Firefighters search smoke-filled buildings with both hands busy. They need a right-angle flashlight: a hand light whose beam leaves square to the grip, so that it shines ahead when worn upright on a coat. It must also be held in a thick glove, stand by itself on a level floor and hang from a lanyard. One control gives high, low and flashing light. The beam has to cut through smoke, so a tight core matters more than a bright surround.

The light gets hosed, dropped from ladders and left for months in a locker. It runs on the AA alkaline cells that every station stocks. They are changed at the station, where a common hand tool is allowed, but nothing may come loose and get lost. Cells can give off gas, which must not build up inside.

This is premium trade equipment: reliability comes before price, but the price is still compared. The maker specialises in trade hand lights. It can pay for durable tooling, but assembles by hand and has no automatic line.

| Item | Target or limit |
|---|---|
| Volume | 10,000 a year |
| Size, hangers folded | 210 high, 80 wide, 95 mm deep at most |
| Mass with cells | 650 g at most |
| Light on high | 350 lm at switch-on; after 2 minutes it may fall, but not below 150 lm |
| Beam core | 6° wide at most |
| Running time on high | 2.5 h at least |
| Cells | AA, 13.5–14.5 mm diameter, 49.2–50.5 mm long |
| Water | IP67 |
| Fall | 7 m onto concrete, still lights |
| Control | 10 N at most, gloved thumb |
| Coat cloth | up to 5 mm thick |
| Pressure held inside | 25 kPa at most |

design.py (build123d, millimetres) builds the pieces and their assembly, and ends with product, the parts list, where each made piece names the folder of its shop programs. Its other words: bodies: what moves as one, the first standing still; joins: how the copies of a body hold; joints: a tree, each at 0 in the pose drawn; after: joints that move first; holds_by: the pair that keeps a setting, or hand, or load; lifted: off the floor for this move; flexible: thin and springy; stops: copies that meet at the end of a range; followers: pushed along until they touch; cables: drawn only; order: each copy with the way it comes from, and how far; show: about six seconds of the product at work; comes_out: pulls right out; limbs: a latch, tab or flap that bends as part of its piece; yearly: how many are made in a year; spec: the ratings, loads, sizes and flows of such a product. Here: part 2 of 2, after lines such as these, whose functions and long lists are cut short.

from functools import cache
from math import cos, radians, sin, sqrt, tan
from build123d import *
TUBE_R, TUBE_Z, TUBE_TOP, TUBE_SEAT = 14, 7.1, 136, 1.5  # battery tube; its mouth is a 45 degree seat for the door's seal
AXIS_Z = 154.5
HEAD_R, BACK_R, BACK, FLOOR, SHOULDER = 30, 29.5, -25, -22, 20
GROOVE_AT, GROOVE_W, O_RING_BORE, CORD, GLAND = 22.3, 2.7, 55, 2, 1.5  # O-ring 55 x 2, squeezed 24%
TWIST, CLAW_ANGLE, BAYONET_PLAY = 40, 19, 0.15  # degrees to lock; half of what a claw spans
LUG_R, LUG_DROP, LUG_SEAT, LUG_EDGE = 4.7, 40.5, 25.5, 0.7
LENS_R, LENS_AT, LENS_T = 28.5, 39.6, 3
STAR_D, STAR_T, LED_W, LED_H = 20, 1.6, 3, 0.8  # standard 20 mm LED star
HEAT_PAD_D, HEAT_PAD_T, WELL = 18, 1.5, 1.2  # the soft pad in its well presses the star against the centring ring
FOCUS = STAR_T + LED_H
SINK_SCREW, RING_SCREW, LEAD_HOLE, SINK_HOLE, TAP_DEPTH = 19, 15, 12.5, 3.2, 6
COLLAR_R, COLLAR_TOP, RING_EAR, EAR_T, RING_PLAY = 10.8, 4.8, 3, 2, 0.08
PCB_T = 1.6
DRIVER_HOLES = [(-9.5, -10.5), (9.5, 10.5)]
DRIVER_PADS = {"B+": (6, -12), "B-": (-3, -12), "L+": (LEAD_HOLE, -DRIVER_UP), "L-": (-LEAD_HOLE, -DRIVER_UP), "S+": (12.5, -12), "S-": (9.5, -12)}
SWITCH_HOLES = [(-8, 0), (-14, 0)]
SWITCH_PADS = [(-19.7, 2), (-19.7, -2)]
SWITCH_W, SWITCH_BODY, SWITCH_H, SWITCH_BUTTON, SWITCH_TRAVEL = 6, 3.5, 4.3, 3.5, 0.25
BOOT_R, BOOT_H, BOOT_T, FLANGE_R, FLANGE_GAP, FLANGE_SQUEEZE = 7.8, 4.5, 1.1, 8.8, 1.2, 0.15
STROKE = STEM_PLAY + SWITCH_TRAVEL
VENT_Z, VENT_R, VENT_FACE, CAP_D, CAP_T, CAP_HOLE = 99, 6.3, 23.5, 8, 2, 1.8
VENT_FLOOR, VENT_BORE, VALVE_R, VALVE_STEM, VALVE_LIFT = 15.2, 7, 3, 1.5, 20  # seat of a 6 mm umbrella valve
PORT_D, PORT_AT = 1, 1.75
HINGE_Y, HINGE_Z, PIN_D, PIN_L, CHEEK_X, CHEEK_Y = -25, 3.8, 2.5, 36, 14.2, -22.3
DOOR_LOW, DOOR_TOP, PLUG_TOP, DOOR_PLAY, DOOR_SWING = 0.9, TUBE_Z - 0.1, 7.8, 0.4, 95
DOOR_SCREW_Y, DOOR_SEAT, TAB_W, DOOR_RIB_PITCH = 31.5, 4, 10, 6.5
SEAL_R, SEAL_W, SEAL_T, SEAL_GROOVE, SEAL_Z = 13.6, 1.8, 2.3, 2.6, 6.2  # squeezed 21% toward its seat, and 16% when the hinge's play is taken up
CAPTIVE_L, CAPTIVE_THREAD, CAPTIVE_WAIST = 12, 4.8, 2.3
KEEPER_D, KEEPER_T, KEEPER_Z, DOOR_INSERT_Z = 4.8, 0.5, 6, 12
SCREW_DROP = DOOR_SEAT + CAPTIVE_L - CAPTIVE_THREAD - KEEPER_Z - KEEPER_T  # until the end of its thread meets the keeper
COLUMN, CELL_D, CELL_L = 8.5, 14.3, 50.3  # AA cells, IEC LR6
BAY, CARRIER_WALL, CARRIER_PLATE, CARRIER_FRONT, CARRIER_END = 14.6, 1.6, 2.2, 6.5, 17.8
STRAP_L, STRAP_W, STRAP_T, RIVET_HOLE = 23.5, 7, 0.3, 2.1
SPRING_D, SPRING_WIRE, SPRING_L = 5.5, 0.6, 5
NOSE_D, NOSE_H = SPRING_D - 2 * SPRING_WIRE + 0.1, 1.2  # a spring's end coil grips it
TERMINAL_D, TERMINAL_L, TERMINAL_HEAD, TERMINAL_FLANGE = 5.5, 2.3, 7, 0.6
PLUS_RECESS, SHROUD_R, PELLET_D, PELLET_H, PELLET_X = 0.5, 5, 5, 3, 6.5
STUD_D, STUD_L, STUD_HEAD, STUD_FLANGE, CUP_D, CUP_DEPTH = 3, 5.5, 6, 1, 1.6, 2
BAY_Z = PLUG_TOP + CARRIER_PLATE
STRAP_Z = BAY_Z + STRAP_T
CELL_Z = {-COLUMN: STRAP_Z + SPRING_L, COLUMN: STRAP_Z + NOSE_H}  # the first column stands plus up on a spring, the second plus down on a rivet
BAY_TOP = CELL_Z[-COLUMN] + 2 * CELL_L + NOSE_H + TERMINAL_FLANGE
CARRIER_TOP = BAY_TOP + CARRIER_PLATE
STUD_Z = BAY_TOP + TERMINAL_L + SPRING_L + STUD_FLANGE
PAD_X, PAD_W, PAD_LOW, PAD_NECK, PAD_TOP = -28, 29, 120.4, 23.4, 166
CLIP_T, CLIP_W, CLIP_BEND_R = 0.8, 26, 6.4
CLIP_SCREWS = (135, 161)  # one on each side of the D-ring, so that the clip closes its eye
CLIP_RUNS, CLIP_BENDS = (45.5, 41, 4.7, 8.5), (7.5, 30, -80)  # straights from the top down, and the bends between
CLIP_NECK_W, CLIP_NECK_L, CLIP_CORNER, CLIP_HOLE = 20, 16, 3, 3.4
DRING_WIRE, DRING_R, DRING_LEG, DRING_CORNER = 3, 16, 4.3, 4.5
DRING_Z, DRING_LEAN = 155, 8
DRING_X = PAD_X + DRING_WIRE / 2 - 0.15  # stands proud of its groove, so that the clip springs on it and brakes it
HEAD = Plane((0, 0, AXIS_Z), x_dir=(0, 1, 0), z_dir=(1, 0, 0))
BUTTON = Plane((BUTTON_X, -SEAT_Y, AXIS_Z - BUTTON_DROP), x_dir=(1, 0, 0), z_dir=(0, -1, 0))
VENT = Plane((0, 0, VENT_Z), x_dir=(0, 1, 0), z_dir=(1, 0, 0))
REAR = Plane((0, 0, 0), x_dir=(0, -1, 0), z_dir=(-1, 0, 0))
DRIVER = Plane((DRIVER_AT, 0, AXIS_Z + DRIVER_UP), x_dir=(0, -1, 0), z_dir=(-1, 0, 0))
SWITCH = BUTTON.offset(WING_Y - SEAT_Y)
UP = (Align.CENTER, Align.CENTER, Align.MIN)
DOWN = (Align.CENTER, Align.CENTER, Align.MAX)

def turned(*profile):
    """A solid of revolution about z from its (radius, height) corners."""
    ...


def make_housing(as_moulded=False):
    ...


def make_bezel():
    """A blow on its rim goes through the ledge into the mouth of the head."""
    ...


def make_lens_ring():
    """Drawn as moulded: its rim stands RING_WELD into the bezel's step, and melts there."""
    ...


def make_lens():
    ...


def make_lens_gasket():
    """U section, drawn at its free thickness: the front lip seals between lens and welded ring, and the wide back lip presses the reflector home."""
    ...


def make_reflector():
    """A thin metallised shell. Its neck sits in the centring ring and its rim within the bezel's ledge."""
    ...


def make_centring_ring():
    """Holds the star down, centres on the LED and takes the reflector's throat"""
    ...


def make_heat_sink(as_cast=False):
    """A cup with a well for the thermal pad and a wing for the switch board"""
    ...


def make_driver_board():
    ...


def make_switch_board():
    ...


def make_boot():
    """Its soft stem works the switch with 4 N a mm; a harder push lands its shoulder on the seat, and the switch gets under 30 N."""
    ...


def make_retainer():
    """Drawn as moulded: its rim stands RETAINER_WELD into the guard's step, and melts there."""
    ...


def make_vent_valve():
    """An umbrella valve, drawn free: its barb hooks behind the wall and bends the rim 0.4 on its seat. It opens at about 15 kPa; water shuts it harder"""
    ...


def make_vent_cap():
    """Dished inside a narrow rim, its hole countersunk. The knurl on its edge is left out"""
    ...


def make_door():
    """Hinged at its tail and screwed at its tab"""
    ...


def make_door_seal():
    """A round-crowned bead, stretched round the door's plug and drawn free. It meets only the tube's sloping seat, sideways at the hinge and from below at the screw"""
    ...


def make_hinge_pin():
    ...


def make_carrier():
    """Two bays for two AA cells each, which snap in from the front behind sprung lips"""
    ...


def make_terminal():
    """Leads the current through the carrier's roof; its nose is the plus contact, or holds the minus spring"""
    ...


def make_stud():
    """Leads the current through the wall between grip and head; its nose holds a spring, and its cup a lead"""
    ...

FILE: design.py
def sleeve(outer, inner, length, align=UP):
    with BuildPart() as tube:
        Cylinder(outer / 2, length, align=align)
        Hole(inner / 2)
    return tube.part


def make_contact_spring():
    return sleeve(SPRING_D, SPRING_D - 2 * SPRING_WIRE, SPRING_L)

def make_clip():
    """Runs along x from its top end; z = 0 lies on the pad."""
    with BuildPart() as clip:
        with BuildSketch() as plate:  # narrowed between the legs of the D-ring
            Rectangle(CLIP_RUNS[0], CLIP_NECK_W, align=(Align.MIN, Align.CENTER))
            with Locations((CLIP_NECK_L, 0)):
                Rectangle(CLIP_RUNS[0] - CLIP_NECK_L, CLIP_W, align=(Align.MIN, Align.CENTER))
            fillet(plate.vertices().filter_by_position(Axis.X, 0, CLIP_NECK_L + 1), 1)
            with Locations([(PAD_TOP - z, 0) for z in CLIP_SCREWS]):
                Circle(CLIP_HOLE / 2, mode=Mode.SUBTRACT)
        extrude(amount=CLIP_T)
        for angle, run in zip(CLIP_BENDS, CLIP_RUNS[1:]):
            end = clip.faces().sort_by(Axis.X)[-1]
            across = Vector(0, 1 if angle > 0 else -1, 0)
            centre = end.center() + across.cross(end.normal_at()) * (CLIP_BEND_R + CLIP_T / 2)
            revolve(end, Axis(centre, across), abs(angle))
            extrude(end.rotate(Axis(centre, across), abs(angle)), run)
        fillet(clip.faces().sort_by(Axis.X)[-1].edges().sort_by(SortBy.LENGTH)[:2], CLIP_CORNER)
    return clip.part


# Bought parts


def make_screw(d, length, head_d, head_h, key=0, dome=0.3):
    """With a hexagon socket for that key, or else a cross recess."""
    with BuildPart() as screw:
        Cylinder(head_d / 2, head_h, align=UP)
        fillet(screw.faces().sort_by(Axis.Z)[-1].edges(), dome)
        Cylinder(d / 2, length, align=DOWN)
        with BuildSketch(Plane.XY.offset(head_h)):
            if key:
                RegularPolygon(key / 2, 6, major_radius=False)
            else:
                Rectangle(d, d / 4)
                Rectangle(d / 4, d)
        extrude(amount=-0.6 * head_h, mode=Mode.SUBTRACT)
    return screw.part


def make_door_screw():
    """Captive: its shank is waisted between head and thread"""
    with BuildPart() as screw:
        add(make_screw(3, CAPTIVE_L, 5.5, 3, 2.5))
        add(sleeve(4, CAPTIVE_WAIST, CAPTIVE_L - CAPTIVE_THREAD, DOWN), mode=Mode.SUBTRACT)
    return screw.part


def make_d_ring():
    bar, top = DRING_R - DRING_CORNER, DRING_CORNER + DRING_LEG
    with BuildPart() as ring:
        with BuildLine() as path:
            Line((0, 0), (bar, 0))
            JernArc((bar, 0), (1, 0), DRING_CORNER, 90)
            Line((DRING_R, DRING_CORNER), (DRING_R, top))
            JernArc((DRING_R, top), (0, 1), DRING_R, 90)
        with BuildSketch(Plane.YZ):
            Circle(DRING_WIRE / 2)
        sweep(path=path.wire())
        mirror(about=Plane.YZ)
    return ring.part


def make_fuse_strap():
    """Joins the two columns of cells through a resettable fuse, ahead of every contact and lead"""
    with BuildPart() as strap:
        with BuildSketch():
            RectangleRounded(STRAP_W, STRAP_L, 1)
            with Locations((0, COLUMN), (0, -COLUMN)):
                Circle(RIVET_HOLE / 2, mode=Mode.SUBTRACT)
        extrude(amount=STRAP_T)
        Box(STRAP_W, 10, 1, align=UP)
    return strap.part


def make_pellet():
    with BuildPart() as pellet:
        Cylinder(PELLET_D / 2, PELLET_H, align=UP)
    return pellet.part


def make_o_ring(bore, cord):
    with BuildPart() as ring:
        Torus((bore + cord) / 2, cord / 2)
    return ring.part


def make_cell():
    r, shoulder = CELL_D / 2, CELL_L - 1.2
    return turned((0, 0), (r - 0.4, 0), (r, 0.5), (r, shoulder - 0.5), (r - 0.4, shoulder), (2.55, shoulder), (2.55, CELL_L), (0, CELL_L))


def make_rivet(grip):
    return turned((0, NOSE_H), (0.6, NOSE_H), (1.3, 0.7), (1.75, 0), (1, 0), (1, -grip), (1.75, -grip), (1, -grip - 0.9), (0, -grip - 1.2))


def make_led():
    with BuildPart() as led:
        Cylinder(STAR_D / 2, STAR_T, align=UP)
        with PolarLocations(STAR_D / 2 - 0.5, 6, 30):
            Hole(1.6)
        Box(LED_W, LED_W, FOCUS, align=UP)
    return led.part


def make_thermal_pad():
    """Drawn at its free thickness"""
    with BuildPart() as pad:
        Cylinder(HEAT_PAD_D / 2, HEAT_PAD_T)
    return pad.part


def make_switch_body():
    with BuildPart() as body:
        Box(SWITCH_W, SWITCH_W, SWITCH_BODY, align=UP)
        with GridLocations(0, 4.5, 1, 2):
            Box(9, 0.7, 0.3, align=UP)
        with Locations((0, 0, SWITCH_BODY)):
            Hole(SWITCH_BUTTON / 2 + 0.1, 1.3)
    return body.part


def make_switch_button():
    with BuildPart() as button:
        with Locations((0, 0, SWITCH_H)):
            Cylinder(SWITCH_BUTTON / 2, 1.6, align=DOWN)
    return button.part


if __name__ == "__main__":
    head, button, vent, driver, switch = (plane.location for plane in (HEAD, BUTTON, VENT, DRIVER, SWITCH))
    flip = Rot(180, 0, 0)
    cell, stud, terminal, contact_spring, rivet = make_cell(), make_stud(), make_terminal(), make_contact_spring(), make_rivet(CARRIER_PLATE + STRAP_T)
    m2_screw, sink_screw, clip_screw = make_screw(2, 5, 4, 1.6, dome=0.8), make_screw(2.9, 13, 5.5, 2.4, dome=1), make_screw(3, 5, 5.7, 1.65, 2, 1.4)
    m3_insert, m25_insert = sleeve(4, 3, 5, DOWN), sleeve(3.5, 2.5, 4, DOWN)
    clip_holes = [REAR.location * Pos(0, z, -PAD_X) for z in CLIP_SCREWS]
    m2_seats = [*(head * Pos(0, y, EAR_T) for y in (RING_SCREW, -RING_SCREW)), *(driver * Pos(x, y, PCB_T) for x, y in DRIVER_HOLES), *(switch * Pos(x, y, PCB_T) for x, y in SWITCH_HOLES)]
    cell_seats = [*(Pos(0, -COLUMN, CELL_Z[-COLUMN] + k * CELL_L) for k in (0, 1)), *(Pos(0, COLUMN, CELL_Z[COLUMN] + k * CELL_L) * flip for k in (1, 2))]
    spring_seats = [*(Pos(0, y, BAY_TOP + TERMINAL_L) for y in (-COLUMN, COLUMN)), Pos(0, -COLUMN, STRAP_Z), Pos(0, COLUMN, CELL_Z[COLUMN] + 2 * CELL_L)]

    assembly = Compound(children=[
        Location() * make_housing(),  # Housing-1
        head * make_bezel(),  # Bezel-1
        head * make_lens_ring(),  # Lens ring-1
        head * Pos(0, 0, LENS_AT) * make_lens(),  # Lens-1
        head * Pos(0, 0, LENS_AT) * make_lens_gasket(),  # Lens gasket-1
        head * Pos(0, 0, GROOVE_AT + GROOVE_W / 2) * make_o_ring(O_RING_BORE, CORD),  # Head O-ring-1
        head * Pos(0, -LUG_DROP, LUG_SEAT) * make_screw(2.5, 10, 4.5, 2.5, 2),  # Lock screw-1
        head * Pos(0, -LUG_DROP, SHOULDER) * m25_insert,  # Lock insert-1
        head * make_reflector(),  # Reflector-1
        head * make_centring_ring(),  # Centring ring-1
        head * make_led(),  # LED-1
        head * Pos(0, 0, -WELL / 2) * make_thermal_pad(),  # Thermal pad-1
        head * make_heat_sink(),  # Heat sink-1
        *[head * Pos(x, 0, 0) * sink_screw for x in (SINK_SCREW, -SINK_SCREW)],  # Sink screw
        driver * make_driver_board(),  # Driver board-1
        switch * make_switch_board(),  # Switch board-1
        switch * Pos(0, 0, PCB_T) * make_switch_body(),  # Switch body-1
        switch * Pos(0, 0, PCB_T) * make_switch_button(),  # Switch button-1
        *[seat * m2_screw for seat in m2_seats],  # Small screw
        button * make_boot(),  # Boot-1
        button * Pos(0, 0, FLANGE_GAP) * make_retainer(),  # Retainer-1
        vent * Pos(0, 0, VENT_FLOOR) * make_vent_valve(),  # Vent valve-1
        vent * Pos(0, 0, VENT_FACE - CAP_T) * make_vent_cap(),  # Vent cap-1
        *[Pos(0, y, STUD_Z) * stud for y in (-COLUMN, COLUMN)],  # Stud
        *[seat * contact_spring for seat in spring_seats],  # Contact spring
        Location() * make_carrier(),  # Carrier-1
        *[Pos(0, y, BAY_TOP) * terminal for y in (-COLUMN, COLUMN)],  # Terminal
        Pos(0, 0, BAY_Z) * make_fuse_strap(),  # Fuse strap-1
        *[Pos(0, y, STRAP_Z) * rivet for y in (-COLUMN, COLUMN)],  # Rivet
        Pos(PELLET_X, 0, CARRIER_TOP) * make_pellet(),  # Catalyst pellet-1
        *[seat * cell for seat in cell_seats],  # Cell
        Location() * make_door(),  # Door-1
        Pos(0, 0, SEAL_Z) * make_door_seal(),  # Door seal-1
        Pos(PIN_L / 2, HINGE_Y, HINGE_Z) * Rot(0, 90, 0) * make_hinge_pin(),  # Hinge pin-1
        Pos(0, DOOR_SCREW_Y, DOOR_SEAT) * flip * make_door_screw(),  # Door screw-1
        Pos(0, DOOR_SCREW_Y, KEEPER_Z) * sleeve(KEEPER_D, CAPTIVE_WAIST + 0.1, KEEPER_T),  # Keeper-1
        *[seat * m3_insert for seat in (*clip_holes, Pos(0, DOOR_SCREW_Y, DOOR_INSERT_Z) * flip)],  # Insert
        Plane((PAD_X, 0, PAD_TOP), x_dir=(0, 0, -1), z_dir=(-1, 0, 0)).location * make_clip(),  # Clip-1
        *[seat * Pos(0, 0, CLIP_T) * clip_screw for seat in clip_holes],  # Clip screw
        Pos(DRING_X, 0, DRING_Z) * Rot(0, -DRING_LEAN, 0) * Plane.YZ.location * make_d_ring(),  # D-ring-1
    ])


def point(plane, *local):
    return [round(v, 2) for v in plane.from_local_coords(local)]


def made(folder, material, finish, **more):
    return {"folder": folder, "material": material, "finish": finish, **more}


def put(copies, way, travel, **more):
    return {"put": copies.split(", "), "from": way, "travel": travel, **more}


def wire(colour, d, *stations):
    return {"d": d, "finish": f"{colour} plastic", "through": [["frame", at, way] for at, way in stations]}


FORE, AFT, NEAR, FAR, ABOVE, BELOW = [1, 0, 0], [-1, 0, 0], [0, -1, 0], [0, 1, 0], [0, 0, 1], [0, 0, -1]
BLACK, YELLOW = "#2a2b2d plastic", "#e4dc2e plastic"
NYLON = "PA6-GF30"
TACT_SWITCH = "tactile switch 6 x 6 x 4.3, surface mount, 2.6 N"
SCREW_OUT = round(SCREW_DROP / 0.5 * 360)  # eight turns free the door, and the screw then hangs on its keeper
CELLS = [f"Cell-{k}" for k in range(1, 5)]
STUD_TOP, STOW_X = STUD_Z + STUD_L, FLOOR + 3.5
wires = [
    # the supply leads are soldered into the studs through the open head, and to the driver outside it; their slack is stowed behind the driver
    *(wire(colour, 1.2, ([0, side * COLUMN, STUD_TOP - CUP_DEPTH], ABOVE), ([0, side * COLUMN, STUD_TOP], ABOVE), ([-3, side * 6.5, STUD_TOP + 1.2], AFT),
           ([STOW_X, side * 1.5, AXIS_Z - 10], ABOVE), ([STOW_X, side * 1.5, AXIS_Z + 10], ABOVE), ([STOW_X, side * 4.5, AXIS_Z + 13], [0, side, 0]),
           ([STOW_X, side * 7.5, AXIS_Z + 10], BELOW), ([STOW_X, side * 7.5, AXIS_Z - 2], BELOW), (point(DRIVER, *DRIVER_PADS[pad], PCB_T), FORE))
      for colour, side, pad in (("red", -1, "B+"), ("black", 1, "B-"))),
    *(wire(colour, 1, (point(DRIVER, *DRIVER_PADS[pad], 0), FORE), (point(HEAD, side * LEAD_HOLE, 0, 0), FORE), (point(HEAD, side * 10.5, 0, STAR_T + 0.7), [0, -side, 0]), (point(HEAD, side * 8.5, 0, STAR_T + 0.4), [0, -side, 0]))
      for colour, side, pad in (("red", -1, "L+"), ("black", 1, "L-"))),
    *(wire("white", 0.8, (point(SWITCH, *at, 0), FAR), (point(SWITCH, at[0], at[1] + 3, -reach), ABOVE), (point(DRIVER, *DRIVER_PADS[pad], PCB_T), FORE))
      for at, reach, pad in zip(SWITCH_PADS, (2, 3.5), ("S+", "S-"))),
]

product = {
    "name": "Right-angle firefighter flashlight",
    "yearly": 10000,
    "pieces": {
        "Housing": made("housing", NYLON, BLACK),
        "Bezel": made("bezel", NYLON, YELLOW),
        "Lens ring": made("lens_ring", NYLON, YELLOW),
        "Lens": made("lens", "PC", "clear"),
        "Lens gasket": made("lens_gasket", "silicone", "black rubber"),
        "Reflector": made("reflector", "PC", "polished aluminium"),
        "Centring ring": made("centring_ring", "PBT-GF30", "white plastic"),
        "Heat sink": made("heat_sink", "aluminium A380", "aluminium"),
        "Driver board": made("driver_board", "FR4", "green plastic"),
        "Switch board": made("switch_board", "FR4", "green plastic"),
        "Boot": made("boot", "silicone", "#35373a rubber"),
        "Retainer": made("retainer", NYLON, BLACK),
        "Vent valve": made("vent_valve", "silicone", "black rubber"),
        "Vent cap": made("vent_cap", "stainless steel 304", "stainless steel"),
        "Stud": made("stud", "brass C260", "nickel"),
        "Terminal": made("terminal", "brass C260", "nickel"),
        "Contact spring": made("contact_spring", "spring steel", "nickel"),
        "Carrier": made("carrier", "PC-ABS", BLACK),
        "Door": made("door", NYLON, BLACK),
        "Door seal": made("door_seal", "silicone", "black rubber"),
        "Hinge pin": made("hinge_pin", "stainless steel 304", "blackened steel"),
        "Clip": made("clip", "stainless spring steel 301", "stainless steel", flexible=True),
        "D-ring": {"bought": "welded D-ring, 3 mm stainless wire", "material": "stainless steel", "finish": "stainless steel", "grams": 5.4},
        "LED": {"bought": "white power LED 3 V 4.2 W, 530 lm from a flat 2 mm2 chip, on a 20 mm aluminium star", "material": "aluminium", "finish": "white plastic", "grams": 1.5},
        "Thermal pad": {"bought": "thermal pad 18 x 1.5, soft silicone, 3 W/mK", "material": "silicone", "finish": "grey rubber", "grams": 1},
        "Switch body": {"bought": TACT_SWITCH, "material": "pa6", "finish": "black plastic", "grams": 0.25},
        "Switch button": {"bought": TACT_SWITCH, "material": "pom", "finish": "grey plastic", "grams": 0.03},
        "Cell": {"bought": "CELL AA", "grams": 23},
        "Fuse strap": {"bought": "PTC battery strap, holds 2.6 A, trips at 5 A, 15 V, punched nickel tabs", "material": "nickel silver", "finish": "nickel", "grams": 0.6},
        "Catalyst pellet": {"bought": "hydrogen catalyst pellet 5 x 3, palladium on carbon", "material": "carbon", "finish": "dark grey plastic", "grams": 0.1},
        "Head O-ring": {"bought": f"ORING {O_RING_BORE}x{CORD}"},
        "Rivet": {"bought": "RIVET 2x2.5", "material": "brass", "finish": "nickel"},  # named by its grip; the shank is 5 long before it is set
        "Insert": {"bought": "INSERT M3x5"},
        "Lock insert": {"bought": "INSERT M2.5x4"},
        # the lock, clip and small screws are bought with a locking patch on the thread
        "Lock screw": {"bought": "ISO4762 M2.5x10", "finish": "stainless steel"},
        "Clip screw": {"bought": "ISO7380 M3x5", "finish": "stainless steel"},
        "Sink screw": {"bought": "TAPPING 2.9x13"},
        "Small screw": {"bought": "ISO7045 M2x5"},
        "Door screw": {"bought": "captive socket cap screw M3 x 12, waisted", "material": "stainless steel", "finish": "stainless steel", "grams": 0.9,
                       "threads": [{"male": True, "d": 3, "pitch": 0.5, "from": [0, 0, CAPTIVE_THREAD - CAPTIVE_L], "to": [0, 0, -CAPTIVE_L]}]},
        "Keeper": {"bought": "retaining washer for a captive M3 screw, nylon", "material": "pa6", "finish": "white plastic", "grams": 0.01, "flexible": True},
    },
    "bodies": {
        "frame": ["Housing-1"],
        "button": ["Boot-1"],  # only crown and stem move, and spring back; the flange stays clamped
        "switch button": ["Switch button-1"],
        "door": ["Door-1", "Door seal-1", "Keeper-1"],
        "door screw": ["Door screw-1"],
        "carrier": ["Carrier-1", "Fuse strap-1", "Rivet-1", "Rivet-2", "Terminal-1", "Terminal-2", "Contact spring-3", "Contact spring-4", "Catalyst pellet-1", *CELLS],
        "d-ring": ["D-ring-1"],
    },
    "joins": [
        # the plastic flows round their knurls: all are set bare, with a hot tip
        *([copy, "Housing-1", "press"] for copy in ("Insert-1", "Insert-2", "Insert-3", "Lock insert-1", "Stud-1", "Stud-2", "Vent cap-1", "Hinge pin-1")),
        ["Terminal-1", "Carrier-1", "press"], ["Terminal-2", "Carrier-1", "press"],
        ["Contact spring-1", "Stud-1", "press"], ["Contact spring-2", "Stud-2", "press"], ["Contact spring-4", "Terminal-2", "press"],
        ["Catalyst pellet-1", "Carrier-1", "press"], ["Door seal-1", "Door-1", "press"], ["Keeper-1", "Door-1", "press"],
        ["Contact spring-3", "Fuse strap-1", "solder"], ["Switch body-1", "Switch board-1", "solder"],
        ["Lens ring-1", "Bezel-1", "weld"], ["Retainer-1", "Housing-1", "weld"],  # ultrasonic
        ["Vent valve-1", "Housing-1", "snap"], *([cell, "Carrier-1", "snap"] for cell in CELLS),
    ],
    "joints": [
        # the stroke of the stem's tip; the crown goes 0.7 further to the click, as the stem gives
        {"name": "press", "type": "slide", "on": "frame", "moves": "button", "at": point(BUTTON, 0, 0, 0), "axis": FAR, "range": [0, STROKE]},
        {"name": "switch", "type": "slide", "on": "frame", "moves": "switch button", "at": point(SWITCH, 0, 0, PCB_T + SWITCH_H), "axis": FAR, "range": [0, SWITCH_TRAVEL]},
        {"name": "door", "type": "hinge", "on": "frame", "moves": "door", "at": [0, HINGE_Y, HINGE_Z], "axis": AFT, "range": [0, DOOR_SWING],
         "after": {"door screw": SCREW_OUT}, "holds_by": "hand", "lifted": True},
        # the screw comes out of its insert, but stays in the door
        {"name": "door screw", "type": "screw", "on": "frame", "moves": "door screw", "at": [0, DOOR_SCREW_Y, DOOR_SEAT], "axis": BELOW, "pitch": 0.5,
         "range": [0, SCREW_OUT], "comes_out": True, "lifted": True},
        {"name": "carrier", "type": "slide", "on": "frame", "moves": "carrier", "at": [0, 0, PLUG_TOP], "axis": BELOW, "range": [0, 130],
         "after": {"door screw": SCREW_OUT, "door": DOOR_SWING}, "comes_out": True, "lifted": True, "holds_by": ["Door-1", "Carrier-1"]},
        {"name": "d-ring", "type": "hinge", "on": "frame", "moves": "d-ring", "at": [DRING_X, 0, DRING_Z], "axis": NEAR, "range": [-DRING_LEAN, 160], "holds_by": ["Clip-1", "D-ring-1"]},
    ],
    "stops": [{"joint": "press", "at": STROKE, "between": ["Boot-1", "Switch button-1"]}, {"joint": "door", "at": 0, "between": ["Door-1", "Housing-1"]},
              {"joint": "door screw", "at": SCREW_OUT, "between": ["Door screw-1", "Keeper-1"]}],
    # gas from the cells lifts the valve's rim
    "limbs": [{"name": "vent", "of": "Vent valve-1", "box": [[VALVE_STEM / 2 + 0.1, -VALVE_R, -0.5], [VALVE_R + 0.1, VALVE_R, 2]],
               "at": point(VENT, VALVE_STEM / 2 + 0.1, 0, VENT_FLOOR + 1), "axis": BELOW, "range": [0, VALVE_LIFT]}],
    "followers": [{"joint": "switch", "between": ["Switch button-1", "Boot-1"], "toward": -1}],
    "cables": wires,
    "order": [
        {"put": ["Housing-1"]},
        put("Insert-1, Insert-2", AFT, 10), put("Insert-3", BELOW, 15), put("Lock insert-1", FORE, 25),
        put("Vent valve-1", FORE, 15), put("Vent cap-1", FORE, 25),
        put("Stud-1, Stud-2", BELOW, 140), put("Contact spring-1, Contact spring-2", BELOW, 140),
        {"group": "switch", "steps": [{"put": ["Switch board-1"]}, put("Switch body-1, Switch button-1", NEAR, 10)]},
        {"group": "engine", "steps": [
            {"put": ["Heat sink-1"]}, put("Thermal pad-1", FORE, 20), put("LED-1", FORE, 20), put("Centring ring-1", FORE, 20), put("Small screw-1, Small screw-2", FORE, 20),
            put("Driver board-1", AFT, 15), put("Small screw-3, Small screw-4", AFT, 15), put("@switch", NEAR, 20), put("Small screw-5, Small screw-6", NEAR, 20)]},
        put("@engine", FORE, 60), put("Sink screw-1, Sink screw-2", FORE, 55),
        put("Boot-1", NEAR, 20), put("Retainer-1", NEAR, 10),
        put("Head O-ring-1", FORE, 20), put("Reflector-1", FORE, 40),
        {"group": "window", "steps": [{"put": ["Lens-1"]}, put("Lens gasket-1", FORE, 10)]},
        {"group": "bezel", "steps": [{"put": ["Bezel-1"]}, put("@window", FORE, 15), put("Lens ring-1", FORE, 10)]},
        put("@bezel", FORE, 25, turn={"at": [0, 0, AXIS_Z], "axis": FORE, "angle": TWIST}), put("Lock screw-1", FORE, 40),
        put("D-ring-1", AFT, 10), put("Clip-1", AFT, 20), put("Clip screw-1, Clip screw-2", AFT, 10),
        {"group": "strap", "steps": [{"put": ["Fuse strap-1"]}, put("Contact spring-3", ABOVE, 10)]},
        {"group": "carrier", "steps": [
            {"put": ["Carrier-1"]}, {"put": ["Terminal-1", "Terminal-2"], "path": [[0, 0, -10], [25, 0, 0]]}, {"put": ["Contact spring-4"], "path": [[0, 0, -10], [25, 0, 0]]},
            put("@strap", FORE, 25), put("Rivet-1, Rivet-2", BELOW, 10), put("Catalyst pellet-1", ABOVE, 10), put("Cell-1, Cell-4", FORE, 25), put("Cell-2, Cell-3", FORE, 25)]},
        put("@carrier", BELOW, 130),
        {"group": "door", "steps": [{"put": ["Door-1"]}, put("Door seal-1", ABOVE, 10), put("Door screw-1", BELOW, 15), put("Keeper-1", ABOVE, 15)]},
        put("@door", BELOW, 20), put("Hinge pin-1", FORE, 45),
    ],
    "show": [
        {"move": {"press": STROKE}, "seconds": 0.6}, {"light": True, "seconds": 0.4}, {"move": {"press": 0}, "seconds": 0.6},
        {"move": {"d-ring": 90}, "seconds": 1.2}, {"move": {"d-ring": 0}, "seconds": 1.2},
        {"move": {"press": STROKE}, "seconds": 0.6}, {"light": False, "seconds": 0.4}, {"move": {"press": 0}, "seconds": 0.6},
    ],
    "spec": {
        # watts is the peak: after three minutes on high the driver steps down to 2.2 W, so that three hours take 6.7 of the cells' 8 Wh
        "size": [79, 71, 190], "grams": 590, "volts": 6, "watts": 4.8, "ip": 67, "run_hours": 3,
        "work": [{"drive": "press", "by": "finger", "out": "switch", "travel": SWITCH_TRAVEL, "newtons": 2.6}],
        "flows": [{"of": "air", "bar": 0.15, "in": point(VENT, PORT_AT, 0, TUBE_R), "out": point(VENT, 0, 0, VENT_FACE - 0.4), "open": {"vent": VALVE_LIFT}, "shut": {"vent": 0}, "bore": 0.5}],
    },
}
